**Background**
Hospitals, data rooms and factories need their own supply when the mains fail. They want a diesel generator set in a quiet weatherproof canopy that is delivered whole, stands outdoors and starts by itself. The transfer switch stands elsewhere. We expect to build 200 sets a year.

**Goals**
- 400 kW prime and 440 kW standby at power factor 0.8, 400/230 V, 50 Hz.
- 8 hours at 75% load without refuelling.
- Full load at 40 °C ambient, outdoors in rain.
- At most 75 dB(A) at 7 m.
- Lifted from one crane hook without a spreader, hanging within 10° of level with the tank full or empty.

**Constraints**
- Pad 5.0 × 1.8 m; transport height 2.4 m; fuelled mass 6.5 t.
- Forks up to 200 × 80 mm at 1,200 mm centres.
- The engine is under contract: 12.8 l, 1,164 kg, 440 kW at 1,500 rpm (484 kW standby), exhaust back pressure 10 kPa at most.
- Its SAE 1 housing has a 511.18 mm pilot and twelve M10 on 530.2 mm. Its SAE 14 flywheel has a 466.72 mm pilot, its seat 25.4 mm behind the housing's face, and eight M12 on 438.15 mm.
- The site brings two 240 mm² cables a pole and one earth, with M12 lugs, low down on one long side.
- Alternator to IP23. Fan and belts guarded to ISO 13857 with the doors open. Emergency stop usable with the doors shut.

The maker is a generator builder with sheet and plate work, welding, machining, coil winding, painting and a load bank. Foundries, forges, moulders, extruders, spinners, and suppliers of rubber, electrical and engine parts are within reach.

The designer's answer:

## What 400 kW asks of everything else

- **Current:** 400,000 / (√3 × 400 × 0.8) = 722 A; 794 A on standby.
- **Shaft power:** 400 kW, plus about 24 kW lost in the alternator and 14 kW for the fan, makes 438 of the engine's 440 kW. There is no room for a thirstier fan.
- **Fuel:** at 75% load the engine gives about 333 kW. At 0.24 l/kWh that is 80 l/h, or 640 l in 8 hours.
- **Heat:** the coolers shed an estimated 270 kW into 6 m³/s of air, which warms by 270 / (6 × 1.1) = 41 K.
- **Lift:** 6.5 t is 32 kN on each of two eyes.

## Fitting the train into the box

Alternator, engine, coolers and an outlet plenum stand in line in a canopy 4,200 mm long. Four choices settle the rest.

| Choice | Taken | Rejected, and why |
|---|---|---|
| Silencer | Upright in the plenum | Flat on the roof: 2,095 + 510 mm with its jacket = 2,605 mm, over the 2,400 allowed |
| Fuel | Tank within the skid | Tank at an end: 770 kg at least 2.0 m from the lifting point moves the mass centre 0.28 m between full and empty, about 14° of tilt: 7° each way at best, which leaves 3° for all else |
| Fan | Blows out through the coolers | Drawing in through them feeds alternator and engine with air 41 K warmer |
| Alternator | One bearing, rotor carried by the flywheel | Two bearings need a separate coupling and shaft alignment on a skid that flexes |

## A skid that is also the tank

The side rails' 8 mm webs are the tank's side walls. Inside, 3.09 × 1.29 × 0.278 m less two fork tubes gives about 1,030 l. We fill 920 l and leave a tenth for expansion. The suction pipe stops 26 mm above the floor, so about 104 l stays behind and 816 l is usable: 10 hours. The tank's middle lies 40 mm from the lifting frame, so burning fuel hardly moves the balance.

The fork tubes are 248 × 108 mm inside. Six cross members carry the machinery, the lifting frame, the radiator and the silencer. Engine and alternator (estimated 1,450 kg) share six rubber mounts: 2,614 / 6 = 436 kg each on average, of 700 allowed. The share of the most heavily loaded mount is still to be worked out.

## Lifting through the roof

Slings from the skid's corners to one hook would crush the canopy. A portal near the mass centre carries two S355 eyes, 25 mm thick, through a welded roof gutter. With sling legs at 60° to the ground, each eye also takes 18.4 kN sideways, 63 mm above the beam. That bends its 120 × 25 mm root to 93 MPa; with 11 MPa of tension it is 104 MPa, a factor of 3.3 on the 345 MPa yield of plate this thick, before any jerk. Four M12 bolts under each post hold the skid. The two beside the post take most of it, 32 × 88 / 106 / 2 = 13 kN each. An M12 of class 8.8 has a proof load of 48.9 kN, but the rail's 6 mm flange, whose gussets stand 30 mm from these bolts, must be worked out before release.

## Making 50 Hz and 230 V

Four poles at 1,500 rpm give 50 Hz. The bore is 420 mm and the core 440 mm long. With 16 turns a phase, a winding factor of 0.83 and 0.85 T peak, the flux is 0.0785 Wb and the voltage 4.44 × 50 × 16 × 0.83 × 0.0785 = 231 V.

The air gap is 2.5 mm. To keep it even, the frame's end rings and the bars that carry the core are bored in one setting after welding and stress relief.

Four 1.5 mm spring-steel discs take the torque and allow small misalignment. At 2,800 N m, each of eight M12 flywheel bolts must hold 2,800 / 0.219 / 8 = 1.6 kN by friction. Class 8.8 clamps with about 40 kN, which holds 0.15 × 40 = 6 kN. The jolt of a short circuit and torsional vibration aren't worked out yet.

## Carrying 722 A to the site's lugs

Copper bars of 40 × 10 mm carry 1.8 A/mm², or 2.0 on standby. Two 240 mm² cables a pole bridge the shaking alternator and the fixed cabinet. Below the breaker, bars lead through a trunk to level palms behind a low slot in the wall. All phases pass each steel wall through one window, so no steel lies between them to heat up.

The row of site lugs sits 4 mm off the middle of its window, toward its earth end. In the middle, the outermost live lug would clear the steel by about 6 mm, where 5.5 is the least, and a bolt's play in its hole could use up the difference. Now it clears by 6 + 4 = 10 mm, and only the earth lug comes nearer the steel.

## Air, exhaust and noise

Air enters at the alternator end and by lined boxes on two doors. It leaves by 205 windows of 138 × 42 mm in the roof and far wall: 1.18 m², or 5.1 m/s. Most wall panels carry 40 mm of foam. The 152 mm exhaust pipe crosses over the radiator; a bellows takes the engine's movement, and sliding supports let pipe and silencer grow.

## Pieces and processes at 200 a year

Most pieces are cut and folded, which needs no tools of their own. Castings are kept for shapes that plate makes badly.

| Pieces | Material | Process | What it asks of the shape |
|---|---|---|---|
| Skid, tank, brackets | S235, mostly 3–10 mm | Laser, brake, weld | Gussets sniped clear of bends |
| Canopy, cabinet | DC01, mostly 2 mm | Laser, brake, powder coat | Door lips stop short for the punch; small angles fill the corners |
| Alternator frame | S235 | Roll, weld, bore | Stock on bored faces |
| Drive adaptor, end shield | Cast iron | Sand cast, turn | Draft, fillets, 5 mm of stock |
| Alternator fan | Aluminium A356 | Sand cast, turn | Tapered blades |
| Shaft, coupling hub | C45 | Turn; shaft seats ground | Reliefs at shoulders |
| Cores; windings | Electrical steel; copper | Stack; wind and impregnate | Poles reachable for winding |
| Air guide; coil wedges | DC01; aluminium 6063-T6 | Spin; extrude | Round form; constant section |
| Busbars | Copper ETP | Cut, drill, bend | 12 mm inside radius on 10 mm bar |
| Insulating plates | GPO-3 | Rout | Flat outlines |

Bought: engine, cooling pack, mounts, bearing 6316, 800 A breaker, controller, regulator, batteries, bellows, hoses, hinges, latches and seals.

## Order of assembly

1. Weld, leak-test and paint the skid; fit mounts and batteries.
2. Lower the engine; slide the assembled alternator onto its housing. The coupling bolts go in through the adaptor's windows.
3. Fit coolers, guards, exhaust, bulkhead and silencer.
4. Fit trunk, cabinet, bars and wiring, then their covers and the alternator's.
5. Fit the lifting frame, walls, roofs and doors. The panel under the control door goes on last of the walls and comes off alone, to open the trunk.
6. Fill and test on load.

## Check against the brief

The model that follows still lacks three changes named below: the belt guard's skirt, the fan guard's chamfer and the tank's second skin. All hold up its release, as do the breaker's rating and the loads still to be worked out above: on the mounts, the lifting posts' rail flange and the coupling.

| Target | Verdict |
|---|---|
| 400 kW prime, 440 kW standby | To be tested; on paper 438 of 440 kW and about 481 of 484 kW |
| 400/230 V, 50 Hz | Met by calculation at no load, 231 V a phase; full load to be tested |
| 8 hours at 75% load | Met by calculation, 10 hours; the tank's second skin may bring this down to 704 / 80 = 8.8 |
| 40 °C ambient; rain | To be tested |
| 75 dB(A) at 7 m | To be tested |
| One hook, within 10° | Needs no spreader; tilt to be tested |
| Pad 5.0 × 1.8 m | Met: 4,400 × 1,546 mm over lugs and hinges |
| Transport height 2.4 m | Met: 2,130 mm; the open rain flap reaches 2.28 m when running |
| 6.5 t fuelled | Estimated 5.6 t; first set to be weighed |
| Forks | Met: pockets 248 × 108 mm, 1,200 mm apart |
| Engine faces | Met: spigot and discs 0.1 mm under their pilots |
| Back pressure 10 kPa | Estimated 6.5 kPa; to be tested |
| Site cables | Met: two lugs a pole and one earth |
| Alternator IP23 | Slots of 8 and 11 mm stop a 12.5 mm ball; spray to be tested |
| Guards | Fan met by calculation; belts missed while the engine sways, and to be probed once that is cured. The fan's 19 mm slots stand 132 mm from the blades, where 120 is asked. We allow the engine 10 mm of sway on its rubber, which leaves 132 − 10 = 122 mm; a guard 10 mm nearer the blades would leave 112. The hub is out of reach, √(70² + 128²) = 146 mm from the nearest slot outside the belt guard. That guard's open end stands 8 mm from the shields on the engine. The same sway can open the gap to 8 + 10 = 18 mm, where 120 mm of reach is asked again, but the crankshaft's damper turns 15 + 40 = 55 mm inside; the other way, the shields strike the guard. A rubber skirt round the open end must bridge the gap and give with the engine |
| Emergency stop | Met: outside, 1,256 mm up |
| Starts by itself | Controller, batteries, charger and coolant heater are in the model; to be tested |

Weak spots, each open until its change or test is done:
- The breaker has 6 A in hand on standby, and its cabinet gets warmer than the 40 °C outside. Its maker must confirm 794 A at that heat, or a 1,000 A breaker must take its place.
- The 40 × 6 mm stator leads run at 3.0 A/mm², or 3.3 on standby, above the bars. Their heating is to be measured on the load bank; if they run too hot, they must be thicker.
- The fan guard's upper edge clears the exhaust pipe's lagging by only about 2 mm. Neither rides on the engine, and the hot pipe grows away from the guard, but build tolerances can close the gap, so that edge must be chamfered under the pipe.
- The large louvre has no lined box behind it, because the air needs the area, so noise escapes there first. If the set proves too loud, the louvre needs lined splitters.
- The tank has a single wall, so safety against a leak is missed. A leak could feed a fire, so it must get a second skin, round the fork tubes too, with a leak alarm between the two. To keep a tenth over the 8 hours, this may take 816 − 1.1 × 640 = 112 l at most. Still to be worked out are how the inner skin is welded and leak-tested round fork tubes and baffles, how the drain passes both skins, and where the alarm's probe sits.

design.py (build123d, millimetres) builds the pieces and their assembly, and ends with product, the parts list, where each made piece names the folder of its shop programs. Its other words: bodies: what moves as one, the first standing still; joins: how the copies of a body hold; joints: a tree, each at 0 in the pose drawn; loops: pins that close a linkage; couples: gears, screws, belts and cables; order: each copy with the way it comes from, and how far; show: about six seconds of the product at work; yearly: how many are made in a year; spec: the ratings, loads, sizes and flows of such a product; drives: what moves each axis; tools: tool points with their payload; harnesses: wires and cables with their ends, holds and runs, cut to length; fills: oil, gas, sand, potting or vacuum in a vessel, not drawn. Part 1 of 8:

FILE: design.py
"""Silent canopy diesel generator set, 400 kW / 500 kVA, 400 V, 50 Hz, 1500 rpm.

x runs from the alternator end to the radiator end; the operator's side is -y.
Each module has its sizes, its pieces, and then their places, fastenings and order.
"""

import math
from collections import defaultdict, namedtuple

from build123d import *


# ---------------------------------------------------------------- Main sizes
LENGTH, HALF = 4200, 750  # canopy: length, half width
DECK, BASE, EAVES, TOP = 300, 440, 1980, 2095  # heights of the tank's top, the skid, the walls and the roof
LIFT_X = 1810  # lifting frame, over the centre of gravity
SAE_X, CRANK_Z = 1500, 880  # face of the flywheel housing, height of the crankshaft
SHEET = 2  # canopy and cabinet
GUARD_SLOT = 11  # IP2X: a ball of 12.5 stays out
RUBBER_GRIP = 0.5  # boots and bushes are so much tight on their diameter

BLUE, BLACK, GREEN = "#1262e6 paint", "#1b1c20 paint", "#12806c paint"
FOAM, WHITE, SILVER = "#2c2c2f plastic", "white paint", "#c9cacb paint"
S235, DC01 = "mild steel S235", "steel DC01"
X, Y, Z = Vector(1, 0, 0), Vector(0, 1, 0), Vector(0, 0, 1)
ADD, CUT = Mode.ADD, Mode.SUBTRACT
BOTH = (-1, 1)


# ---------------------------------------------------------------- Features, for use inside BuildPart
def block(x0, x1, y0, y1, z0, z1, mode=ADD, r=0, along=Axis.Z):
    """A box between its limits; r rounds the edges that run along one axis."""
    box = Solid.make_box(abs(x1 - x0), abs(y1 - y0), abs(z1 - z0), Plane((min(x0, x1), min(y0, y1), min(z0, z1))))
    add(box.fillet(r, box.edges().filter_by(along)) if r else box, mode=mode)


def pad(w, h, z0, z1, r=0, at=(0, 0), mode=ADD):
    """A rectangle about a centre, with corners of radius r, from z0 to z1."""
    block(at[0] - w / 2, at[0] + w / 2, at[1] - h / 2, at[1] + h / 2, z0, z1, mode, r)


def rod(a, b, d, mode=ADD):
    run = Vector(b) - Vector(a)
    add(Solid.make_cylinder(d / 2, run.length, Plane(a, z_dir=run)), mode=mode)


def disc(d, z0, z1, at=(0, 0), mode=ADD):
    rod((*at, min(z0, z1)), (*at, max(z0, z1)), d, mode)


def drum(d, x0, x1, at=(0, 0), mode=ADD, r=0):
    """A cylinder along x, about (y, z); r rounds its rims."""
    body = Solid.make_cylinder(d / 2, x1 - x0, Plane((x0, *at), z_dir=X))
    add(body.fillet(r, body.edges().filter_by(GeomType.CIRCLE)) if r else body, mode=mode)


def polar(r, angle):
    return r * math.cos(math.radians(angle)), r * math.sin(math.radians(angle))


def ring_of(count, circle, z, start=0):
    return [(*polar(circle / 2, start + 360 * k / count), z) for k in range(count)]


def hexagon(flats, z0, z1, mode=ADD):
    prism([polar(flats / math.sqrt(3), a) for a in range(0, 360, 60)], z0, z1, mode)


def corner_arc(a, b, c, radius):
    """Start, crown and end of the arc that rounds the corner b."""
    u, v = (b - a).normalized(), (c - b).normalized()
    half = math.radians(u.get_angle(v)) / 2
    back = radius * math.tan(half)
    return b - u * back, b + (v - u).normalized() * radius * (1 / math.cos(half) - 1), b + v * back


def rounded_face(outline, plane):
    """A face inside the corners (u, v) of a plane; a third number rounds that corner."""
    points = [plane.from_local_coords(tuple(p[:2])) for p in outline]
    corners = [corner_arc(points[k - 1], points[k], points[(k + 1) % len(points)], *p[2:]) if p[2:] else [points[k]] for k, p in enumerate(outline)]
    edges = []
    for this, following in zip(corners, corners[1:] + corners[:1]):
        edges += [*([Edge.make_three_point_arc(*this)] if this[1:] else []), Edge.make_line(this[-1], following[0])]
    return Face(Wire(edges))


def both_sides(half):
    """An outline from its right half."""
    return [*half, *[(-u, *rest) for u, *rest in reversed(half)]]


def prism(outline, z0, z1, mode=ADD, plane=Plane.XY):
    add(Solid.extrude(rounded_face(outline, plane.offset(z0)), plane.z_dir * (z1 - z0)), mode=mode)


def turned(profile, mode=ADD):
    """A closed profile of (radius, z), revolved about z."""
    add(Solid.revolve(rounded_face(profile, Plane.XZ), 360, Axis.Z), mode=mode)


def pipe(points, d, bore, radius, mode=ADD):
    """A tube along straights between the points, with bends of one radius."""
    points = [Vector(p) for p in points]
    edges, start = [], points[0]
    for a, b, c in zip(points, points[1:], points[2:]):
        arc = corner_arc(a, b, c, radius)
        edges += [Edge.make_line(start, arc[0]), Edge.make_three_point_arc(*arc)]
        start = arc[-1]
    mouth = Plane(points[0], z_dir=points[1] - points[0])
    section = Face(Wire.make_circle(d / 2, mouth), [Wire.make_circle(bore / 2, mouth)] if bore else [])
    add(Solid.sweep(section, Wire([*edges, Edge.make_line(start, points[-1])])), mode=mode)


def slots(length, width, centres, t=SHEET, plane=Plane.XY):
    """Round-ended slots along x, through a sheet that lies under the plane."""
    with BuildSketch(plane) as pattern:
        with Locations(*centres):
            SlotOverall(length, width)
    extrude(pattern.sketch, amount=-t, mode=CUT)


def grid(columns, rows, dx, dy, at=(0, 0)):
    return [(at[0] + (i - (columns - 1) / 2) * dx, at[1] + (k - (rows - 1) / 2) * dy) for i in range(columns) for k in range(rows)]


BEND_RADIUS = {1: 1, 1.5: 1.5, 2: 3, 3: 3, 4: 4, 6: 8, 8: 10, 10: 12}  # inside radius for each thickness
Leg = namedtuple("Leg", "length angle low high", defaults=(90, None, None))


def pan(x0, x1, y0, y1, t=SHEET, r=None, **flanges):
    """Folded sheet: its face lies on z = 0 and its metal below. left, right, bottom and top are chains of legs.
    A positive angle folds toward the metal's side; lengths run along the face's side to the sharp corners;
    low and high shorten a leg at the two ends of its edge."""
    r = r or BEND_RADIUS[t]
    setback = lambda leg: (r + t * (leg.angle > 0)) * math.tan(math.radians(abs(leg.angle)) / 2)
    edge = {side: setback(flanges[side][0]) if side in flanges else 0 for side in ("left", "right", "bottom", "top")}
    solids = [Solid.make_box(x1 - x0 - edge["left"] - edge["right"], y1 - y0 - edge["bottom"] - edge["top"], t, Plane((x0 + edge["left"], y0 + edge["bottom"], -t)))]
    sides = {"left": ((x0, y0), -X, Y), "right": ((x1, y0), X, Y), "bottom": ((x0, y0), -Y, X), "top": ((x0, y1), Y, X)}
    for side, legs in flanges.items():
        corner, heading, along = sides[side]
        span, ends = (y1 - y0, (edge["bottom"], edge["top"])) if along == Y else (x1 - x0, (edge["left"], edge["right"]))
        usual = [min(e, t + 0.2) for e in ends]
        point, inward = Vector(corner) - heading * edge[side], -Z
        strip = lambda wire, low, high: Solid.extrude(Face(wire).translate(along * low), along * (span - low - high))
        for leg, following in zip(legs, [*legs[1:], None]):
            own = [u if given is None else given for u, given in zip(usual, leg[2:])]
            arm = r + t if leg.angle > 0 else -r
            centre = point + inward * arm
            normals = [inward * c - heading * s for c, s in (polar(1, leg.angle * k / 2) for k in range(3))]
            face, back = [centre - n * arm for n in normals], [centre - n * (arm - t) for n in normals]
            bend = Wire([Edge.make_three_point_arc(*face), Edge.make_line(face[2], back[2]), Edge.make_three_point_arc(*back[::-1]), Edge.make_line(back[0], face[0])])
            solids.append(strip(bend, *map(max, ends, own)))
            c, s = polar(1, leg.angle)
            heading, inward = heading * c + inward * s, normals[2]
            point = face[2] + heading * (leg.length - setback(leg) - (setback(following) if following else 0))
            solids.append(strip(Wire.make_polygon([face[2], point, point + inward * t, back[2]]), *own))
            ends = own
    add(solids)


def centred(w, h):
    """The limits of a rectangle about the origin."""
    return -w / 2, w / 2, -h / 2, h / 2


RUN_ON, DRILL_POINT = 2, 0.3  # pitches of core hole beyond a thread's end; height of a drill's point, in diameters


def core_drill(d):
    return round(d - PITCH[d] + 0.01, 1)


def drill(piece):
    """The holes that the fastenings below give this piece."""
    cores = [h._replace(d=core_drill(h.d), depth=h.depth + RUN_ON * PITCH[h.d]) for h in HOLES[piece] if h.tapped and "folder" in PIECES[piece]]
    for bores in filter(None, (HOLES[piece], cores)):
        add([Solid.make_cylinder(h.d / 2, h.depth, Plane(h.at, z_dir=h.along)) for h in bores], mode=CUT)


# ---------------------------------------------------------------- Parts list, places, fastenings and order
Bore = namedtuple("Bore", "at along d depth tapped")
PIECES, PLACES, HOLES, GROUPS = {}, defaultdict(list), defaultdict(list), {}
JOINS, BODIES, JOINTS, LOOPS = [], {"frame": []}, [], []


def frame(origin, z=Z, x=None):
    return Location(Plane(origin, x_dir=x, z_dir=z))


def listed(*items):
    """Names or steps, single or in lists, as one flat list."""
    return [one for item in items for one in (listed(*item) if isinstance(item, (list, tuple)) else [item])]


def enter(name, entry, places):
    PIECES.setdefault(name, entry)
    first = len(PLACES[name])
    PLACES[name] += listed(places)
    names = [f"{name}-{k + 1}" for k in range(first, len(PLACES[name]))]
    return names if isinstance(places, list) else names[0]


def made(name, material, finish, places, **more):
    return enter(name, {"folder": name.lower().replace(" ", "_"), "material": material, "finish": finish, **more}, places)


def bought(name, what, material, finish, grams, places, **more):
    return enter(name, {"bought": what, "material": material, "finish": finish, "grams": grams, **more}, places)


def piece_of(copy):
    return copy.rpartition("-")[0]


def place_of(copy):
    return PLACES[piece_of(copy)][int(copy.rpartition("-")[2]) - 1]


def spot(copy, point=(0, 0, 0)):
    """A point of a copy, in the product's frame."""
    return (place_of(copy) * Pos(point)).position


def facing(copy, way=Z):
    """A direction of a copy, in the product's frame."""
    return spot(copy, way) - spot(copy)


def tidy(vector):
    return tuple(round(v, 5) + 0 for v in vector)


def thread(d, start, end, male=False, pitch=None):
    return {"male": male, "d": d, "pitch": pitch or PITCH[d], "from": tidy(start), "to": tidy(end)}


def hole(copy, seat, d, start, end, tapped=False, pitch=None):
    """Gives the copy's piece a hole on the axis of a screw's seat, between two depths."""
    local = place_of(copy).inverse() * seat
    a, b = (local * Pos(0, 0, -start)).position, (local * Pos(0, 0, -end)).position
    piece = piece_of(copy)
    if not any(h.d == d and Axis(h.at, h.along).is_coaxial(Axis(a, b - a), 0.01, 0.01) and (Vector(h.at) - a).length < 0.01 for h in HOLES[piece]):
        HOLES[piece].append(Bore(tidy(a), tidy((b - a).normalized()), d, end - start, tapped))
        if tapped and "bought" in PIECES[piece]:
            PIECES[piece].setdefault("threads", []).append(thread(d, a, b, pitch=pitch))


def join(how, copies, *others):
    JOINS.extend([a, b, how] for a in listed(copies) for b in listed(others))


def put(copies, way=None, travel=0, **more):
    return {"put": listed(copies), **({} if way is None else {"from": tidy(way), "travel": travel}), **more}


def each(copies, travel, way=Z):
    """One step a copy, each along a direction of its own."""
    return [put(c, facing(c, way), travel) for c in listed(copies)]


def group(name, *steps):
    GROUPS["@" + name] = steps
    return {"group": name, "steps": steps}


def in_order(*steps):
    return [{**step, "steps": in_order(step["steps"])} if "group" in step else step for step in listed(steps)]


def members(name):
    return [c for step in listed(GROUPS[name]) for item in step.get("put", []) for c in (members(item) if item in GROUPS else [item])]


def joint(name, kind, on, copies, at, axis, **more):
    BODIES[name] = listed(copies)
    JOINTS.append({"name": name, "type": kind, "on": on, "moves": name, "at": tidy(at), "axis": tidy(axis), **more})


# ---------------------------------------------------------------- Screws and nuts
PITCH = {3: 0.5, 5: 0.8, 6: 1, 8: 1.25, 10: 1.5, 12: 1.75, 16: 2, 20: 2.5}
CLEAR = {3: 3.4, 4.8: 5.5, 5: 5.5, 6: 6.6, 6.3: 7, 8: 9, 10: 11, 12: 13.5, 16: 17.5, 20: 22}
FLANGED = {5: (8, 5.4, 11.8), 6: (10, 6.6, 14.2), 8: (13, 8.1, 18), 10: (15, 9.2, 22), 12: (18, 11.5, 26), 16: (24, 14.4, 35)}  # flats, head, flange
BUTTON = {6: (10.5, 3.3, 4), 8: (14, 4.4, 5)}  # head, height, key
PAN_HEAD = {3: (5.6, 2.4), 4.8: (9.1, 4), 5: (9.5, 3.7), 6.3: (12, 5.2)}  # head, height
WASHER_T = 3  # conical washer M12, pressed flat
STRETCH_SLEEVE, SHOULDER, SHOULDER_HEAD, SHOULDER_THREAD = 20, (10, 5), (16, 3.8), 11  # exhaust bolt; shoulder screw M8, DIN 923
CLINCH_D, CLINCH_HOLE, CLINCH_SHANK, CLINCH_BODY, CLINCH_H = 8, 10.5, 1.4, 12.7, 5.5


def make_flange_bolt(d, length):
    flats, head, flange = FLANGED[d]
    with BuildPart() as p:
        turned([(0, -length), (d / 2, -length), (d / 2, 0), (flange / 2, 0), (flange / 2, 0.15 * d), (0, 0.15 * d)])
        hexagon(flats, 0.15 * d, head)
    return p.part


def make_button_screw(d, length):
    head, height, key = BUTTON[d]
    with BuildPart() as p:
        turned([(0, -length), (d / 2, -length), (d / 2, 0), (head / 2, 0), (head / 2, 0.15 * height), (0.45 * head, 0.45 * height), (0.23 * head, height), (0, height)])
        hexagon(key, 0.4 * height, height, CUT)
    return p.part


def make_pan_screw(d, length, tip=0.5):
    head, height = PAN_HEAD[d]
    with BuildPart() as p:
        turned([(0, -length), (d / 2 - tip / 2, -length), (d / 2, tip - length), (d / 2, 0), (head / 2, 0), (head / 2, height / 2), (0.32 * head, height), (0, height)])
        pad(0.5 * head, 0.12 * head, height / 2, height, mode=CUT)
        pad(0.12 * head, 0.5 * head, height / 2, height, mode=CUT)
    return p.part


def make_tapping_screw(d, length):
    return make_pan_screw(d, length, 0.8 * d)


def make_flange_nut(d):
    flats, _, flange = FLANGED[d]
    with BuildPart() as p:
        disc(flange, 0, 0.15 * d)
        hexagon(flats, 0.15 * d, d)
        disc(d, 0, d, mode=CUT)
    return p.part


def make_weld_nut(d):
    with BuildPart() as p:
        disc(2.75 * d, 0, 0.15 * d)
        hexagon(1.6 * d, 0.15 * d, d)
        disc(d, 0, d, mode=CUT)
    return p.part


def make_clinch_nut():
    with BuildPart() as p:
        disc(CLINCH_BODY, 0, CLINCH_H)
        disc(CLINCH_HOLE, -CLINCH_SHANK, 0)
        disc(CLINCH_D, -CLINCH_SHANK, CLINCH_H, mode=CUT)
    return p.part


def make_exhaust_bolt(d, length):
    """Its sleeve lets it stretch, and keep its load when hot; the length is what stands out of the sleeve."""
    with BuildPart() as p:
        disc(d, -length, 0)
        disc(1.8 * d, 0, STRETCH_SLEEVE)
        hexagon(1.6 * d, STRETCH_SLEEVE, STRETCH_SLEEVE + 0.64 * d)
    return p.part


def make_shoulder_screw():
    (d, length), (head, high) = SHOULDER, SHOULDER_HEAD
    with BuildPart() as p:
        turned(about_axis([(CLINCH_D / 2, -SHOULDER_THREAD), (CLINCH_D / 2, 0), (d / 2, 0), (d / 2, length), (head / 2, length), (head / 2, length + high)]))
        pad(head, 2, length + high / 2, length + high, mode=CUT)
    return p.part


def make_conical_washer():
    with BuildPart() as p:
        turned([(6.5, 0), (14.5, 0), (14.5, WASHER_T), (6.5, WASHER_T)])
    return p.part


def screws(kind, d, length, seats):
    if kind == "Flange bolt":
        grams = round(0.00617 * d * d * (length + 3 * d), 1)
        return bought(f"{kind} M{d}x{length}", f"hex flange bolt M{d} x {length}, class 8.8, zinc plated, DIN 6921", "steel, class 8.8", "zinc steel", grams, seats, threads=[thread(d, (0, 0, 0), (0, 0, -length), True)])
    if kind == "Exhaust bolt":
        what = f"heat-resisting bolt M{d} x {length + STRETCH_SLEEVE} with captive stretch sleeve, steel 1.4980, unplated, 700 C"
        return bought(f"{kind} M{d}", what, "stainless steel 1.4980", "stainless steel", 67, seats, threads=[thread(d, (0, 0, 0), (0, 0, -length), True)])
    standard = {"Button screw": "ISO7380 M", "Pan screw": "ISO7045 M", "Tapping screw": "TAPPING "}[kind] + f"{d}x{length}"
    return enter(f"{kind} {standard.split()[1]}", {"bought": standard, "finish": "zinc steel"}, seats)


def nuts(d, seats, welded=False):
    if welded:
        return bought(f"Weld nut M{d}", f"flanged weld nut M{d}, DIN 977, unplated", S235, "steel", round(0.016 * d**3, 1), seats, threads=[thread(d, (0, 0, 0), (0, 0, d))])
    return bought(f"Flange nut M{d}", f"serrated flange nut M{d}, class 8, zinc plated, DIN 6923", "steel, class 8", "zinc steel", round(0.015 * d**3, 1), seats, threads=[thread(d, (0, 0, 0), (0, 0, d))])


def clinch_nuts(seats):
    return bought("Clinch nut M8", "self-clinching nut M8 for sheet from 1.4, zinc plated", "steel", "zinc steel", 3.7, seats, threads=[thread(CLINCH_D, (0, 0, -CLINCH_SHANK), (0, 0, CLINCH_H))])


FIXED_NUTS = defaultdict(list)  # the steps that fix a copy's nuts: M8 is clinched into sheet, larger ones are welded to plate


def brought(copies, first, via):
    """Steps for screws or nuts that leave by the move first and then by the moves of via, which may depend on each one's place."""
    if callable(via):
        return [brought([c], first, via(spot(c))) for c in copies]
    return put(copies, path=[tidy(move) for move in (first, *via) if move.length > 1])


def fasten(screw, through, points, grip, way=Z, into=None, fixed_nut=False, washer=False, clear=(), via=(), nut_via=(), wall=0):
    """Screws through a stack of copies, grip thick, into a tapped copy or into nuts. The points (under the heads) and
    the way that the heads face are in the first copy's frame. Linings in clear get room for the nuts; a wall so thick is tapped right through. Gives the steps."""
    kind, d, length = screw
    through, steps = listed(through), []
    out = facing(through[0], way)
    seats = [place_of(through[0]) * frame(p, way) for p in points]
    clinched = fixed_nut and d == CLINCH_D
    for seat in seats:
        for copy in through:
            hole(copy, seat, CLINCH_HOLE if clinched and copy == through[-1] else CLEAR[d], -0.5, grip + 0.5)
        for copy in listed(clear):
            hole(copy, seat, 28, 0, 60)
        if into:
            cuts = kind == "Tapping screw"
            hole(into, seat, round(0.8 * d, 1) if cuts else d, grip, max(length + 2 * PITCH.get(d, 1), grip + wall), not cuts)
    if washer:
        steps.append(put(bought("Conical washer", "conical spring washer M12, DIN 6796", "spring steel", "zinc steel", 12, seats), out, 10))
    steps.append(brought(screws(kind, d, length, [s * Pos(0, 0, WASHER_T * washer) for s in seats]), out * (length + 2), via))
    if not into:
        backs = [s * Pos(0, 0, -grip) * Rot(180, 0, 0) for s in seats]
        held = clinch_nuts(backs) if clinched else nuts(d, backs, fixed_nut)
        (FIXED_NUTS[through[-1]] if fixed_nut else steps).append(brought(held, out * (grip - length - 2), nut_via))
        if fixed_nut:
            join("press" if clinched else "weld", held, through[-1])
    return steps


def clinch(copy, backs, t=SHEET):
    """Clinch nuts in a copy's sheet, for screws that are placed by themselves."""
    held = clinch_nuts(backs)
    for back in backs:
        hole(copy, back, CLINCH_HOLE, -0.5, t + 0.5)
    FIXED_NUTS[copy].append(put(held, facing(held[0]), 10))
    join("press", held, copy)


def shoulder_screws(seats):
    """Each shoulder stands on the shank of a clinch nut; the seats lie on the sheet's back."""
    return bought("Shoulder screw M8", "pan head shoulder screw M8, shoulder 10 x 5, DIN 923, A2", "stainless steel 304", "stainless steel", 13, [seat * Pos(0, 0, CLINCH_SHANK) for seat in seats],
                  threads=[thread(CLINCH_D, (0, 0, 0), (0, 0, -SHOULDER_THREAD), True)])


def sub(copy, *steps):
    """A copy with its fixed nuts and fittings, built aside; it is put by its name behind @."""
    return group(copy, put(copy), FIXED_NUTS[copy], steps)


def bolt(d, length):
    return "Flange bolt", d, length


SHEET_SCREW, SMALL_SCREW, HOT_BOLT = ("Tapping screw", 6.3, 16), ("Tapping screw", 4.8, 13), ("Exhaust bolt", 10, 25)

# ================================================================ Skid and base tank
WEB_Y, WEB_T, RAIL_T = 655, 8, 6  # outer face of the side rails' webs; plate of webs; plate of the other members
INNER_Y = WEB_Y - WEB_T
BAND_Z = 275  # underside of the top rails
LUG, LUG_RISE = 100, 120  # towing lugs: reach beyond the canopy, height of their slanted edges
LUG_HOLE, LUG_HOLE_OUT, LUG_HOLE_Z = 80, 42, 135
END_PLATE_Z = 118
RIB_X, RIB_FACE = (405, 1440, 2195, 3035, 3940), 30
FORK_X, FORK_Z, FORK_W, FORK_H, FORK_WALL, FORK_R = (LIFT_X - 600, LIFT_X + 600), 135, 260, 120, 6, 12
JACK_X, JACK_Y = (665, LENGTH - 665), 712
EARTH_AT = (115, 135)
TANK_X, TANK_FLOOR, TANK_T = (300, 3400), 14, 4
BAFFLE_X = (780, LIFT_X, 2900)
MOUNT_X, MOUNT_Y, MOUNT_H, MOUNT_PITCH = (680, 1180, 2700), 330, 70, 150
RADIATOR_FOOT_X, SILENCER_AT = 3420, (3870, -380)
BEARER_X, BEARER_W = (*MOUNT_X, LIFT_X, RADIATOR_FOOT_X, SILENCER_AT[0]), 140
FOOT_BOLT_X, FOOT_BOLT_Y = 30, 570  # feet of lifting frame and radiator
FILLER_AT, FILLER_D, FILLER_WALL, FILLER_H, FILLER_PITCH, FILLER_THREAD, FILLER_EDGE = (2480, 480), 76, 5, 200, 3, 24, 2
GAUGE_AT, DRAIN_AT = (2060, 540), (3250, 50)
PORT_X, PORT_PITCH, STANDPIPE_Y, FUEL_D, STANDPIPE_UP = 2260, 60, 420, 14, 80  # feed, return and vent
STANDPIPE_X, VENT_AT = (PORT_X - PORT_PITCH, PORT_X), (PORT_X + PORT_PITCH, STANDPIPE_Y)
TRAY_AT, TRAY_L, TRAY_W, TRAY_H = (2270, -420), 515, 393, 100
FORK_L, FUEL_WALL, STANDPIPE_Z = 2 * (WEB_Y + 15), 2, (TANK_FLOOR + 30 - DECK, STANDPIPE_UP)
VENT_RUN, VENT_BEND = [(0, 0, -TANK_T), (0, 0, 330), (0, -90, 330), (0, -90, 270)], 30
GAUGE_BOSS, DRAIN_BOSS, EARTH_BOSS, BOSS_EDGE = (60, 25, 36, 2), (40, 25, 20, 1.5), (50, 30, 12, 1.75), 1.5  # diameter, length, thread, pitch
OIL_DRAIN_X, WATER_DRAIN_X, DRAINS_Z = 1985, 3100, 370  # oil and coolant are let out at the far top rail
HAND_HOLE_AT, HAND_HOLE, HAND_HOLE_RIM, HAND_HOLE_CIRCLE = (1500, 480), 200, 276, 240  # for cleaning the tank
HAND_RING_T, GASKET_T, GASKET_GAP = 10, 3, 2.5
BAFFLE_T, BAFFLE_PORT, BAFFLE_PORT_PITCH = 3, 110, 500
RAIN_DRAIN, RAIN_DRAIN_X, RAIN_DRAIN_SPAN = 30, (3660, LENGTH - 100), 1100  # in the outlet plenum's floor, on both sides of its cross member
RAIL_DRAIN, RAIL_DRAIN_X, RAIL_DRAIN_IN = 20, (250, 1000, 2700, 3650, 4080), 60  # in the top rails' floors
PORT_PLATE, PORT_PLATE_T, TRAY_T, TRAY_RIM, STAND, STAND_T = (200, 80), 10, 3, 35, (200, 340), 4
END_FLANGE, RIB_T, RIB_SNIPE = 60, 4, 14
CABLE_WAY, BUSH_D, BUSH_L, BUSH_LIP, HEATER_CABLE = (-500, 350), 20, 9, 3, 10.8  # y and z of the preheater's cable in the skid
BEARER_FOOT, POST_GUSSET_Y, RAIL_GUSSET_X, SNIPE = 60, 600, 120, 10  # gussets stand in the channels under each load


def side_rail(name, holes):
    """Web and foot flange; the web runs out into a towing lug at each end."""
    with BuildPart() as p:
        pan(-LUG, LENGTH + LUG, WEB_T, DECK, WEB_T, bottom=[Leg(HALF - WEB_Y, -90, LUG, LUG)])
        for x, way in ((0, -1), (LENGTH, 1)):
            prism([(x, 0), (x + way * LUG, 0), (x + way * LUG, LUG_RISE)], 0, -WEB_T, CUT)
            disc(LUG_HOLE, 0, -WEB_T, (x + way * LUG_HOLE_OUT, LUG_HOLE_Z), CUT)
        for x in FORK_X:
            pad(FORK_W, FORK_H, 0, -WEB_T, FORK_R, (LENGTH - x if name.startswith("Far") else x, FORK_Z), CUT)
        for d, at in holes:
            disc(d, 0, -WEB_T, at, CUT)
        drill(name)
    return p.part


def make_near_side_rail():
    return side_rail("Near side rail", [])


def make_far_side_rail():
    return side_rail("Far side rail", [(22, (LENGTH - DRAIN_AT[0], DRAIN_AT[1]))])


def top_rail(name, rain_drains, drains=()):
    with BuildPart() as p:
        pan(RAIL_T, LENGTH - RAIL_T, 0, BASE - BAND_Z, RAIL_T, bottom=[Leg(HALF - WEB_Y)], top=[Leg(HALF - WEB_Y)])
        for u in rain_drains:
            rod((u, 0, -RAIL_DRAIN_IN), (u, RAIL_T, -RAIL_DRAIN_IN), RAIL_DRAIN, CUT)
        for x in drains:
            disc(DRAIN_BOSS[0] + 0.2, 0, -RAIL_T, (LENGTH - x, DRAINS_Z - BAND_Z), CUT)
        drill(name)
    return p.part


def make_near_top_rail():
    return top_rail("Near top rail", RAIL_DRAIN_X)


def make_far_top_rail():
    return top_rail("Far top rail", [LENGTH - x for x in RAIL_DRAIN_X], (OIL_DRAIN_X, WATER_DRAIN_X))


def make_skid_end():
    with BuildPart() as p:
        pan(-INNER_Y, INNER_Y, END_PLATE_Z, BASE, RAIL_T, top=[Leg(END_FLANGE)])
        block(-HALF + 20, HALF - 20, DECK, BASE - 20, 0, -RAIL_T)
        for s in BOTH:  # ears close the top rails
            block(s * (WEB_Y + 0.3), s * HALF, BAND_Z, BASE, 0, -RAIL_T, r=14)
        drill("Skid end")
    return p.part


def make_lug_rim():
    slant = Leg(math.hypot(LUG, LUG_RISE) - 8, math.degrees(math.atan2(LUG, LUG_RISE)))
    with BuildPart() as p:
        pan(-(HALF - WEB_Y) / 2, (HALF - WEB_Y) / 2, LUG_RISE - BASE / 2, BASE / 2 - LUG_RISE, RAIL_T, bottom=[slant], top=[slant])
    return p.part


def make_skid_rib():
    with BuildPart() as p:
        pan(WEB_Y - HALF + RIB_T, 0, 0, BAND_Z - WEB_T, RIB_T, left=[Leg(RIB_FACE)])
        prism([(0, 0), (-RIB_SNIPE, 0), (0, RIB_SNIPE)], 0, -RIB_T, CUT)  # clears the rail's bend
    return p.part


def box_section(w, h, wall, length):
    pad(w, h, -length / 2, length / 2, 2 * wall)
    pad(w - 2 * wall, h - 2 * wall, -length / 2, length / 2, wall, mode=CUT)


def tube(d, wall, z0, z1, mode=ADD):
    turned([(d / 2 - wall, z0), (d / 2, z0), (d / 2, z1), (d / 2 - wall, z1)], mode)


def make_fork_tube():
    with BuildPart() as p:
        box_section(FORK_W, FORK_H, FORK_WALL, FORK_L)
    return p.part


def make_tank_floor():
    wall = [Leg(DECK - TANK_T - TANK_FLOOR)]
    with BuildPart() as p:
        pan(0, TANK_X[1] - TANK_X[0], -INNER_Y, INNER_Y, TANK_T, left=wall, right=wall)
    return p.part


def make_tank_baffle():
    high = DECK - TANK_FLOOR - 2 * TANK_T
    with BuildPart() as p:
        block(-INNER_Y, INNER_Y, 0, high, 0, -BAFFLE_T)
        with Locations(*grid(3, 2, BAFFLE_PORT_PITCH, high, (0, high / 2))):  # fuel passes below, air above
            disc(BAFFLE_PORT, 0, -BAFFLE_T, mode=CUT)
    return p.part


def make_deck_plate():
    with BuildPart() as p:
        block(RAIL_T, LENGTH - RAIL_T, -INNER_Y, INNER_Y, 0, -TANK_T)
        disc(FILLER_D - 2 * FILLER_WALL, 0, -TANK_T, FILLER_AT, CUT)
        disc(GAUGE_BOSS[2] + 2, 0, -TANK_T, GAUGE_AT, CUT)
        disc(HAND_HOLE - 10, 0, -TANK_T, HAND_HOLE_AT, CUT)
        with Locations(*grid(3, 1, PORT_PITCH, 0, (PORT_X, STANDPIPE_Y))):
            disc(FUEL_D + 2, 0, -TANK_T, mode=CUT)
        with Locations(*[(x, s * RAIN_DRAIN_SPAN / 2) for x in RAIN_DRAIN_X for s in BOTH]):
            disc(RAIN_DRAIN, 0, -TANK_T, mode=CUT)
    return p.part


def make_cross_member():
    with BuildPart() as p:
        pan(-WEB_Y, WEB_Y, 0, BASE - DECK, RAIL_T, bottom=[Leg(BEARER_FOOT)], top=[Leg(BEARER_W)])
        drill("Cross member")
    return p.part


def channel_gusset(high, free_edge):
    """Its corners are sniped to clear the channel's bends."""
    with BuildPart() as p:
        prism([(0, SNIPE), (SNIPE, 0), *free_edge, (SNIPE, high), (0, high - SNIPE)], -RAIL_T / 2, RAIL_T / 2)
    return p.part


def make_bearer_gusset():
    high, reach = BASE - DECK - 2 * RAIL_T, BEARER_W - 10
    return channel_gusset(high, [(BEARER_FOOT - RAIL_T, 0), (reach, high - 18), (reach, high)])


def make_rail_gusset():
    high, reach = BASE - BAND_Z - 2 * RAIL_T, HALF - WEB_Y - 10
    return channel_gusset(high, [(reach, 0), (reach, high)])


def make_filler_neck():
    with BuildPart() as p:
        disc(FILLER_D, 0, FILLER_H)
        chamfer(p.edges().sort_by(Axis.Z)[-1], FILLER_EDGE)
        disc(FILLER_D - 2 * FILLER_WALL, 0, FILLER_H, mode=CUT)
    return p.part


def make_fuel_cap():
    with BuildPart() as p:
        disc(96, -20, 14)
        disc(FILLER_D, -20, 0, mode=CUT)
        with PolarLocations(51, 12):
            disc(12, -20, 14, mode=CUT)
    return p.part


def welding_boss(d, length, bore, _pitch):
    with BuildPart() as p:
        disc(d, 0, length)
        chamfer(p.edges().sort_by(Axis.Z)[-1], BOSS_EDGE)
        disc(bore, 0, length, mode=CUT)
    return p.part


def make_gauge_boss():
    return welding_boss(*GAUGE_BOSS)


def make_fuel_gauge():
    with BuildPart() as p:
        turned([(0, -285), (15, -285), (15, -20), (18, -20), (18, 0), (32, 0), (32, 22), (28, 26), (0, 26)])
        pad(20, 24, 26, 40, 3)  # socket
    return p.part


def make_tank_port_plate():
    with BuildPart() as p:
        pad(*PORT_PLATE, 0, PORT_PLATE_T, 15)
        with Locations(*grid(3, 1, PORT_PITCH, 0)):
            disc(FUEL_D + 0.2, 0, PORT_PLATE_T, mode=CUT)
    return p.part


def make_standpipe():
    with BuildPart() as p:
        tube(FUEL_D, FUEL_WALL, *STANDPIPE_Z)
    return p.part


def make_vent_pipe():
    with BuildPart() as p:
        pipe(VENT_RUN, FUEL_D, FUEL_D - 2 * FUEL_WALL, VENT_BEND)
    return p.part


def hand_hole_plate(name, t, bore=0):
    with BuildPart() as p:
        disc(HAND_HOLE_RIM, 0, t)
        if bore:
            disc(bore, 0, t, mode=CUT)
        drill(name)
    return p.part


def make_hand_hole_ring():
    return hand_hole_plate("Hand hole ring", HAND_RING_T, HAND_HOLE)


def make_hand_hole_gasket():
    return hand_hole_plate("Hand hole gasket", GASKET_T, HAND_HOLE)


def make_hand_hole_cover():
    return hand_hole_plate("Hand hole cover", RAIL_T)


def make_drain_boss():
    return welding_boss(*DRAIN_BOSS)


def make_drain_plug():
    with BuildPart() as p:
        turned([(0, -14), (10, -14), (10, 0), (13, 0), (13, 4), (0, 4)])
        hexagon(19, 4, 12)
    return p.part


def make_earth_boss():
    return welding_boss(*EARTH_BOSS)


def make_levelling_screw():
    with BuildPart() as p:
        disc(20, -60, 0)
        hexagon(30, 0, 12.5)
    return p.part


def make_battery_tray():
    rim = [Leg(TRAY_RIM)]
    with BuildPart() as p:
        pan(-TRAY_L / 2, TRAY_L / 2, -TRAY_W / 2, TRAY_W / 2, TRAY_T, left=rim, right=rim, bottom=rim, top=rim)
        drill("Battery tray")
    return p.part


def make_battery_stand():
    with BuildPart() as p:
        pan(*centred(*STAND), STAND_T, left=[Leg(TRAY_H)], right=[Leg(TRAY_H)])
        drill("Battery stand")
    return p.part


def make_cable_bush(d=BUSH_D, cable=HEATER_CABLE):
    bore, r = cable / 2, (d + RUBBER_GRIP) / 2
    with BuildPart() as p:
        turned([(bore, -BUSH_L), (r - 1, -BUSH_L), (r, 2 - BUSH_L), (r, 0), (r + BUSH_LIP, 0), (r + BUSH_LIP, 1), (r, BUSH_LIP), (bore, BUSH_LIP)])
    return p.part


def make_rubber_mount():
    with BuildPart() as p:
        pad(110, MOUNT_PITCH + 40, 0, 5, 30)
        turned([(0, 5), (54, 5), (50, 40), (42, 48), (42, 54), (52, 54), (52, 62), (44, MOUNT_H), (0, MOUNT_H)])
        drill("Rubber mount")
    return p.part


def near(x, z, y=HALF):
    """Frames on the four walls, as seen from outside: x to the right, y up, z outward."""
    return frame((x, -y, z), -Y, X)


def far(x, z, y=HALF):
    return frame((x, y, z), Y, -X)


def rear(y, z, x=0):
    return frame((x, y, z), -X, -Y)


def front(y, z, x=LENGTH):
    return frame((x, y, z), X, Y)


side_rails = [made("Near side rail", S235, BLACK, near(0, 0, WEB_Y)), made("Far side rail", S235, BLACK, far(LENGTH, 0, WEB_Y))]
top_rails = [made("Near top rail", S235, BLACK, near(0, BAND_Z)), made("Far top rail", S235, BLACK, far(LENGTH, BAND_Z))]
skid_ends = made("Skid end", S235, BLACK, [rear(0, 0), front(0, 0)])
lug_rims = [made("Lug rim", S235, BLACK, [rear(s * (HALF + WEB_Y) / 2, BASE / 2, -LUG), front(s * (HALF + WEB_Y) / 2, BASE / 2, LENGTH + LUG)]) for s in BOTH]
ribs = [made("Skid rib", S235, BLACK, [frame((x - s * RIB_FACE / 2, s * WEB_Y, WEB_T), X * -s, Y * -s) for x in RIB_X]) for s in BOTH]
fork_tubes = made("Fork tube", S235, BLACK, [near(x, FORK_Z, 0) for x in FORK_X])
tank_floor = made("Tank floor", S235, BLACK, frame((TANK_X[0], 0, TANK_FLOOR), -Z, X))
tank_baffles = made("Tank baffle", S235, "steel", [front(0, TANK_FLOOR + TANK_T, x) for x in BAFFLE_X])
deck = made("Deck plate", S235, BLACK, Pos(0, 0, DECK))
bearers = dict(zip(BEARER_X, made("Cross member", S235, BLACK, [rear(0, DECK, x - BEARER_W / 2) for x in BEARER_X])))
filler = made("Filler neck", S235, BLACK, Pos(*FILLER_AT, DECK), threads=[thread(FILLER_D, (0, 0, FILLER_H - FILLER_THREAD), (0, 0, FILLER_H), True, FILLER_PITCH)])
fuel_cap = bought("Fuel cap", "fuel filler cap M76 x 3 with gasket", "PA6", "black plastic", 120, Pos(*FILLER_AT, DECK + FILLER_H), threads=[thread(FILLER_D, (0, 0, -20), (0, 0, 0), pitch=FILLER_PITCH)])
gauge_boss = made("Gauge boss", S235, BLACK, Pos(*GAUGE_AT, DECK))
fuel_gauge = bought("Fuel gauge", "tubular fuel level gauge with sender, M36 x 2, 285 long", "aluminium", "aluminium", 420, Pos(*GAUGE_AT, DECK + GAUGE_BOSS[1]), threads=[thread(36, (0, 0, 0), (0, 0, -20), True, 2)])
standpipes = made("Standpipe", S235, BLACK, [Pos(x, STANDPIPE_Y, DECK) for x in STANDPIPE_X])
vent_pipe = made("Vent pipe", S235, BLACK, Pos(*VENT_AT, DECK))
port_plate = made("Tank port plate", S235, BLACK, Pos(PORT_X, STANDPIPE_Y, DECK))
hand_ring = made("Hand hole ring", S235, BLACK, Pos(*HAND_HOLE_AT, DECK))
hand_gasket = made("Hand hole gasket", "rubber NBR", "black rubber", place_of(hand_ring) * Pos(0, 0, HAND_RING_T))
hand_cover = made("Hand hole cover", S235, BLACK, place_of(hand_gasket) * Pos(0, 0, GASKET_GAP))
bearer_gussets = {x: made("Bearer gusset", S235, BLACK, [near(x - BEARER_W / 2 + RAIL_T, DECK + RAIL_T, s * (POST_GUSSET_Y if x in (LIFT_X, RADIATOR_FOOT_X) else MOUNT_Y)) for s in BOTH]) for x in BEARER_X}
rail_gussets = [made("Rail gusset", S235, BLACK, [frame((LIFT_X + k * RAIL_GUSSET_X, s * (HALF - RAIL_T), BAND_Z + RAIL_T), X * -s, Y * -s) for k in BOTH]) for s in BOTH]
drain_boss, *rail_bosses = made("Drain boss", S235, BLACK, [far(*DRAIN_AT, WEB_Y), *[far(x, DRAINS_Z, HALF - DRAIN_BOSS[1] + BOSS_EDGE) for x in (OIL_DRAIN_X, WATER_DRAIN_X)]])
drain_plugs = bought("Drain plug", "hexagon drain plug M20 x 1.5 with seal", "steel", "zinc steel", 70, [place_of(boss) * Pos(0, 0, DRAIN_BOSS[1]) for boss in (drain_boss, *rail_bosses)], threads=[thread(20, (0, 0, 0), (0, 0, -14), True, 1.5)])
earth_boss = made("Earth boss", S235, "#d6d21e paint", near(*EARTH_AT, WEB_Y))
earth_bolt = screws(*bolt(12, 25), near(*EARTH_AT, WEB_Y + EARTH_BOSS[1]))
battery_stand = made("Battery stand", S235, BLACK, Pos(*TRAY_AT, DECK + TRAY_H))
battery_tray = made("Battery tray", S235, BLACK, frame((*TRAY_AT, DECK + TRAY_H), -Z, X))
cable_bushes = []
for host, x, t in ((bearers[LIFT_X], LIFT_X - BEARER_W / 2, RAIL_T), (battery_stand, TRAY_AT[0] - STAND[0] / 2, STAND_T), (battery_stand, TRAY_AT[0] + STAND[0] / 2 - STAND_T, STAND_T)):
    cable_bushes.append(bought("Cable bush", f"push-in rubber grommet for hole {BUSH_D}", "rubber NBR", "black rubber", 4, rear(*CABLE_WAY, x)))
    hole(host, place_of(cable_bushes[-1]), BUSH_D, 0, t)
    join("press", cable_bushes[-1], host)
jack_nuts = [nuts(20, [Pos(x, s * JACK_Y, WEB_T) for x in JACK_X], welded=True) for s in BOTH]
jacks = [enter("Levelling screw", {"bought": "ISO4017 M20x60", "finish": "zinc steel"}, [place_of(n) * Pos(0, 0, 55) for n in its]) for its in jack_nuts]
for rail, band, its_ribs, its_rims, its_nuts in zip(side_rails, top_rails, ribs, lug_rims, jack_nuts):
    join("weld", rail, band, its_ribs, its_rims, its_nuts, tank_floor, fork_tubes, deck, skid_ends)  # MAG; the tank's seams are tight
    join("weld", band, its_ribs, skid_ends, list(bearers.values()))
    for nut in its_nuts:
        hole(rail, place_of(nut), CLEAR[20], 0, WEB_T)
join("weld", tank_floor, tank_baffles)
join("weld", deck, tank_floor, skid_ends, list(bearers.values()), filler, gauge_boss, port_plate, hand_ring, battery_stand)
join("weld", [standpipes, vent_pipe], port_plate)
join("weld", battery_tray, battery_stand)
join("weld", earth_boss, side_rails[0])
join("weld", drain_boss, side_rails[1])
join("weld", rail_bosses, top_rails[1])
for channel, its in zip([*top_rails, *bearers.values()], [*rail_gussets, *bearer_gussets.values()]):
    join("weld", channel, its)
joint("fuel cap", "screw", "frame", fuel_cap, spot(fuel_cap), Z, pitch=FILLER_PITCH, range=[0, 2520], comes_out=True)

mounts = {x: bought("Rubber mount", "bonded bell mount M16, 70 high, 700 kg", "steel", "#303033 paint", 2400, [Pos(x, s * MOUNT_Y, BASE) for s in BOTH]) for x in MOUNT_X}
SKID_STEPS = [
    put(tank_floor), put(tank_baffles, Z, 320), each(side_rails, 200), put(fork_tubes, -Y, 1500), put(deck, Z, 100), put(skid_ends, Z, 400),
    [[sub(rail, put(its, facing(rail, -Z), 100)), put("@" + rail, facing(rail), 200)] for rail, its in zip(top_rails, rail_gussets)], [put(its, Y * s, 150) for s, its in zip(BOTH * 2, ribs + lug_rims)],
    put([filler, gauge_boss, port_plate, hand_ring, battery_stand], Z, 450), put([standpipes, vent_pipe], Z, 450),
    [[sub(bearer, put(bearer_gussets[x], X, 150)), put("@" + bearer, Z, 200)] for x, bearer in bearers.items()], sub(battery_tray), put("@" + battery_tray, Z, 200),
    each([drain_boss, rail_bosses, earth_boss], 150), [put(its, Z, 70) for its in jack_nuts + jacks],
    put(hand_gasket, Z, 200), put(hand_cover, Z, 200), put(cable_bushes, -X, 40),
    fasten(bolt(8, 16), [hand_cover, hand_gasket], ring_of(8, HAND_HOLE_CIRCLE, RAIL_T), RAIL_T + GASKET_GAP, into=hand_ring),
    each([drain_plugs, earth_bolt], 120), put([fuel_cap, fuel_gauge], Z, 450), put(list(mounts.values()), Z, 200),
    [fasten(bolt(12, 30), [m, bearers[x]], [(0, s * MOUNT_PITCH / 2, 5) for s in BOTH], 5 + RAIL_T, fixed_nut=True) for x in MOUNT_X for m in mounts[x]],
]

# ================================================================ Engine (bought whole), in a frame on the crankshaft at the SAE face
ENGINE = Pos(SAE_X, 0, CRANK_Z)
ENGINE_UNIT = "six-cylinder diesel engine 12.8 l, turbocharged, 440 kW at 1500 rpm, SAE 1 / 14, with 24 V starter motor"
SAE_BORE, SAE_CIRCLE = 511.18, 530.2  # SAE 1 housing, 12 x M10
DISC_D, DISC_CIRCLE, DISC_SEAT = 466.72, 438.15, 25.4  # SAE 14 flywheel, 8 bolts
FOOT_Z = BASE + MOUNT_H - CRANK_Z
BLOCK_X, GEARS_X, CASE_Y, JACKET_Y, HEAD_Y, SUMP_Y = (170, 1330), 1400, 210, 160, 150, 170
SUMP_Z, PAN_RAIL_Z, BAY_Z, BLOCK_TOP, HEAD_Z, COVER_Z = (-420, -300), -145, 195, 450, 600, 720
SUMP_OUTLET_Y, SUMP_OUTLET_D, SUMP_BOSS = 115, 24, 40  # the oil leaves by the well's floor, into a boss underneath
BORE, STROKE, CYLINDER_PITCH, ROD_L, PISTON_Z = 130, 161, 175, 280, (-52, 88)
CYLINDER_X = [x for x, _ in grid(6, 1, CYLINDER_PITCH, 0, (sum(BLOCK_X) / 2, 0))]
MAIN_X = [x for x, _ in grid(7, 1, CYLINDER_PITCH, 0, (sum(BLOCK_X) / 2, 0))]
THROWS = (30, 150, 270, 270, 150, 30)  # firing order 1-5-3-6-2-4
JOURNAL, CRANK_PIN, WRIST_PIN, OIL_FILM = 110, 88, 52, 0.1
MAIN_W, CRANK_WEB_T, BIG_END_W, SMALL_END_W = 40, 38, 54, 44
RING_GEAR, PINION, GEAR_MODULE, RING_GEAR_X = 133, 19, 3.75, (95, 120)
JACKET_Z, LINER_T, JACKET_T, WATER_HOLE = (270, 425), 10, 18, 16
EXHAUST_LOG, INLET_PORT_Z, PORT_D, VALVE_PITCH, VALVE_D, VALVE_TOP, ROCKER_AT = (-215, 520), 510, 48, 52, 38, 655, (80, 672)
COMPRESSOR_X, TURBINE_X, TURBINE_HUB = 562, 745, 140
HEAT_SHIELD_X, HEAT_SHIELD_Y, HEAT_SHIELD, HEAT_SHIELD_BOLTS = (440, 1040), -268, (320, 116), 110  # over the manifold
HEAT_SHIELD_T, HOSE_SHIELD_X, HOSE_SHIELD_V, HOSE_ROOF_X, HOSE_ROOF = 1.5, (480, 1000), (-75, 65), (688, 900), 170  # between the hot parts and the charge hose
FAN_Z, FAN_D, FAN_X, FAN_BLADES = 300, 960, 1738, 8
FAN_PITCH = 25  # the fan turns about -x; its leading edges lie toward the engine, so it blows into the coolers
CRANK_PULLEY, FAN_PULLEY, CHARGER_PULLEY, CHARGER_AT = 200, 220, 80, (-290, 380)
FAN_BELT_X, CHARGER_BELT_X = (1475, 1515), (1430, 1455)
BELT_SHIELD_X, SHIELD_BOSS = 1418, 26  # two shields behind the belts ride on bosses of the gear case
SHIELD_BOSSES = {"Near": [(-175, -55), (-310, 130), (-150, 200)], "Far": [(200, -20), (200, 330), (-130, 380)]}
TURBO_AT, TURBO_IN_X, TURBO_OUT_X, INTAKE_D = (-290, 720), 450, 835, 125
CHARGE_D, CHARGE_AT, CHARGE_X = 100, (370, 500), 740  # the engine's charge-air spigots: hot at -y, cold at +y
WATER_D, PUMP_IN, STAT_OUT = 60, (1350, -300, -10), (1365, 60, 740)  # mouths of the coolant spigots
FUEL_Y, FUEL_Z = 290, 100  # mouths of the fuel spigots
STARTER_AT, LOOM_SOCKET, GAUGE_SOCKET = (-285, -20), (290, -210, 260), (480, 250, 60)
OIL_FILTERS, FUEL_FILTERS = [(900, -290, 330), (1040, -290, 330)], [(300, 275, 340), (410, 275, 340)]
CLEANER_PAD_X, CLEANER_PAD_Y, CLEANER_PAD_Z = (30, 150), (60, 260), 300
TURBINE_D, TURBINE_FLANGE, TURBINE_CIRCLE = 127, 210, 176
EXHAUST_D, EXHAUST_FLANGE, EXHAUST_CIRCLE = 152.4, 235, 200  # 6 inch tube: 1.4 m3 of gas a second loses 6.5 kPa up to the rain cap, where 10 are allowed
SPIGOT = 50  # length of hose on each spigot
BEAD_IN, BEAD_W, BEAD_H = 7, 10, 2.5  # beads keep the charge-air hoses on against 1.6 kN of boost
BEAD_RING_R = (CHARGE_D + 0.1 + BEAD_H) / 2  # the pipes' beads are rings of wire, TIG-welded on
ENGINE_EYES, ENGINE_EYE_T, ENGINE_EYE_W = [(176, 0), (1313, -80)], 16, 80
TURBO_DRAIN_X, TURBO_FEED_X, TURBO_BEARING = 655, 678, 100  # oil lines of the turbocharger
DIPSTICK_AT, BREATHER_AT, PICKUP_X, PICKUP_ANGLE = (880, 352, 340), (205, 240), 107, 117
CONTROL_FUSE_AT, CONTROL_FUSE_SCREWS = (510, 87), 52  # beside the starter
HOUSING_D, HOUSING_DEPTH, WATER_PUMP_AT = 580, 140, (-265, 130)
HEATER_HOSE, WARM_PORT, COLD_PORT = 20, (1130, -165, 320), (1350, -352, 130)  # the preheater's spigots on jacket and water pump


def toothed(count, x0, x1, at=(0, 0)):
    """A starter gear along x, with straight flanks."""
    tip, root = GEAR_MODULE * (count / 2 + 0.8), GEAR_MODULE * (count / 2 - 1)
    flanks = [polar(r, 360 * (k + share) / count) for k in range(count) for r, share in ((root, 0), (tip, 0.35), (tip, 0.65))]
    prism([(at[0] + y, at[1] + z) for y, z in flanks], x0, x1, plane=Plane.YZ)


def hose_bead(mouth, inward):
    """Behind the mouth of a charge-air spigot."""
    r = CHARGE_D / 2
    with Locations(frame(Vector(mouth) + inward * BEAD_IN, inward)):
        turned([(r - 1, -BEAD_W / 2), (r, -BEAD_W / 2), (r + BEAD_H, 0, 4), (r, BEAD_W / 2), (r - 1, BEAD_W / 2)])

def crankcase():
    """Skirt, water jacket and ribs; within, six crank bays between the main bearings."""
    x0, x1 = BLOCK_X
    ribbed = both_sides([(CASE_Y, PAN_RAIL_Z), (CASE_Y, 130, 40), (JACKET_Y + 2, 210, 40), (JACKET_Y + 2, BLOCK_TOP)])
    with Locations(*[(x, 0) for x in CYLINDER_X]):
        disc(2 * JACKET_Y - 2, 150, BLOCK_TOP)
    block(x0, x1, -CASE_Y, CASE_Y, 0, BLOCK_TOP, Mode.INTERSECT)
    prism(both_sides([(CASE_Y - 14, PAN_RAIL_Z), (CASE_Y - 14, 120, 60), (120, 240)]), x0, x1, plane=Plane.YZ)
    for span in [(x0, x0 + 25), (x1 - 20, x1), *[(x - 10, x + 10) for x in MAIN_X]]:
        prism(ribbed, *span, plane=Plane.YZ)
    block(x0, x1, -CASE_Y, CASE_Y, PAN_RAIL_Z, PAN_RAIL_Z + 18)
    block(x0, x1, -JACKET_Y, JACKET_Y, BLOCK_TOP - 22, BLOCK_TOP)
    block(x0, x1, -CASE_Y, CASE_Y, 62, 112)  # oil galleries
    bay = (CYLINDER_PITCH - MAIN_W) / 2
    with Locations(*[(x, 0) for x in CYLINDER_X]):
        rod((0, -CASE_Y, -60), (0, CASE_Y, -60), 64)  # core plugs
        prism(both_sides([(CASE_Y - 28, PAN_RAIL_Z), (CASE_Y - 28, 110, 50), (125, BAY_Z, 20)]), -bay, bay, CUT, Plane.YZ)
        disc(BORE, BAY_Z, BLOCK_TOP, mode=CUT)
        tube(BORE + 2 * (LINER_T + JACKET_T), JACKET_T, *JACKET_Z, CUT)
    with Locations(*[(x, 0) for x in MAIN_X[1:-1]]):
        disc(WATER_HOLE, JACKET_Z[1] - 5, BLOCK_TOP, mode=CUT)
    foot = MOUNT_X[2] - SAE_X
    for s in BOTH:
        block(foot - 85, foot + 85, s * SUMP_Y, s * CASE_Y, -115, 55, r=20, along=Axis.Y)


def flywheel_housing():
    r, depth = HOUSING_D / 2, BLOCK_X[0]
    with Locations(frame((0, 0, 0), X, Y)):
        turned([(0, 0), (r, 0), (r, 36, 5), (r - 20, 42, 8), (r - 20, depth, 30), (0, depth)])
        with PolarLocations(0, 12, 15):
            prism([(r - 25, 30), (r - 2, 30), (r - 16, depth - 32), (r - 25, depth - 32)], -8, 8, plane=Plane.XZ)
    rod(*[(PICKUP_X, *polar(out, PICKUP_ANGLE)) for out in (r - 30, r)], 36)
    drum(150, 90, depth, STARTER_AT)
    block(*CLEANER_PAD_X, *CLEANER_PAD_Y, 60, CLEANER_PAD_Z)
    drum(SAE_BORE, 0, HOUSING_DEPTH, mode=CUT)
    drum(GEAR_MODULE * (PINION + 4), RING_GEAR_X[0], depth, STARTER_AT, CUT)


def water_pump():
    """It draws from the bottom hose, and delivers into the jacket."""
    y, z = WATER_PUMP_AT
    delivery = [(1330, y, z + 35), (1240, y, z + 35), (1240, -120, JACKET_Z[0] + 40)]
    drum(170, 1305, GEARS_X + 5, WATER_PUMP_AT, r=20)
    disc(WATER_D, PUMP_IN[2], z - 20, PUMP_IN[:2])
    pipe(delivery, WATER_D - 10, 0, 45)
    drum(130, 1320, GEARS_X - 15, WATER_PUMP_AT, CUT)
    disc(WATER_D - 10, PUMP_IN[2], z, PUMP_IN[:2], CUT)
    pipe([*delivery, (1240, -74, JACKET_Z[0] + 40)], WATER_D - 22, 0, 45, CUT)
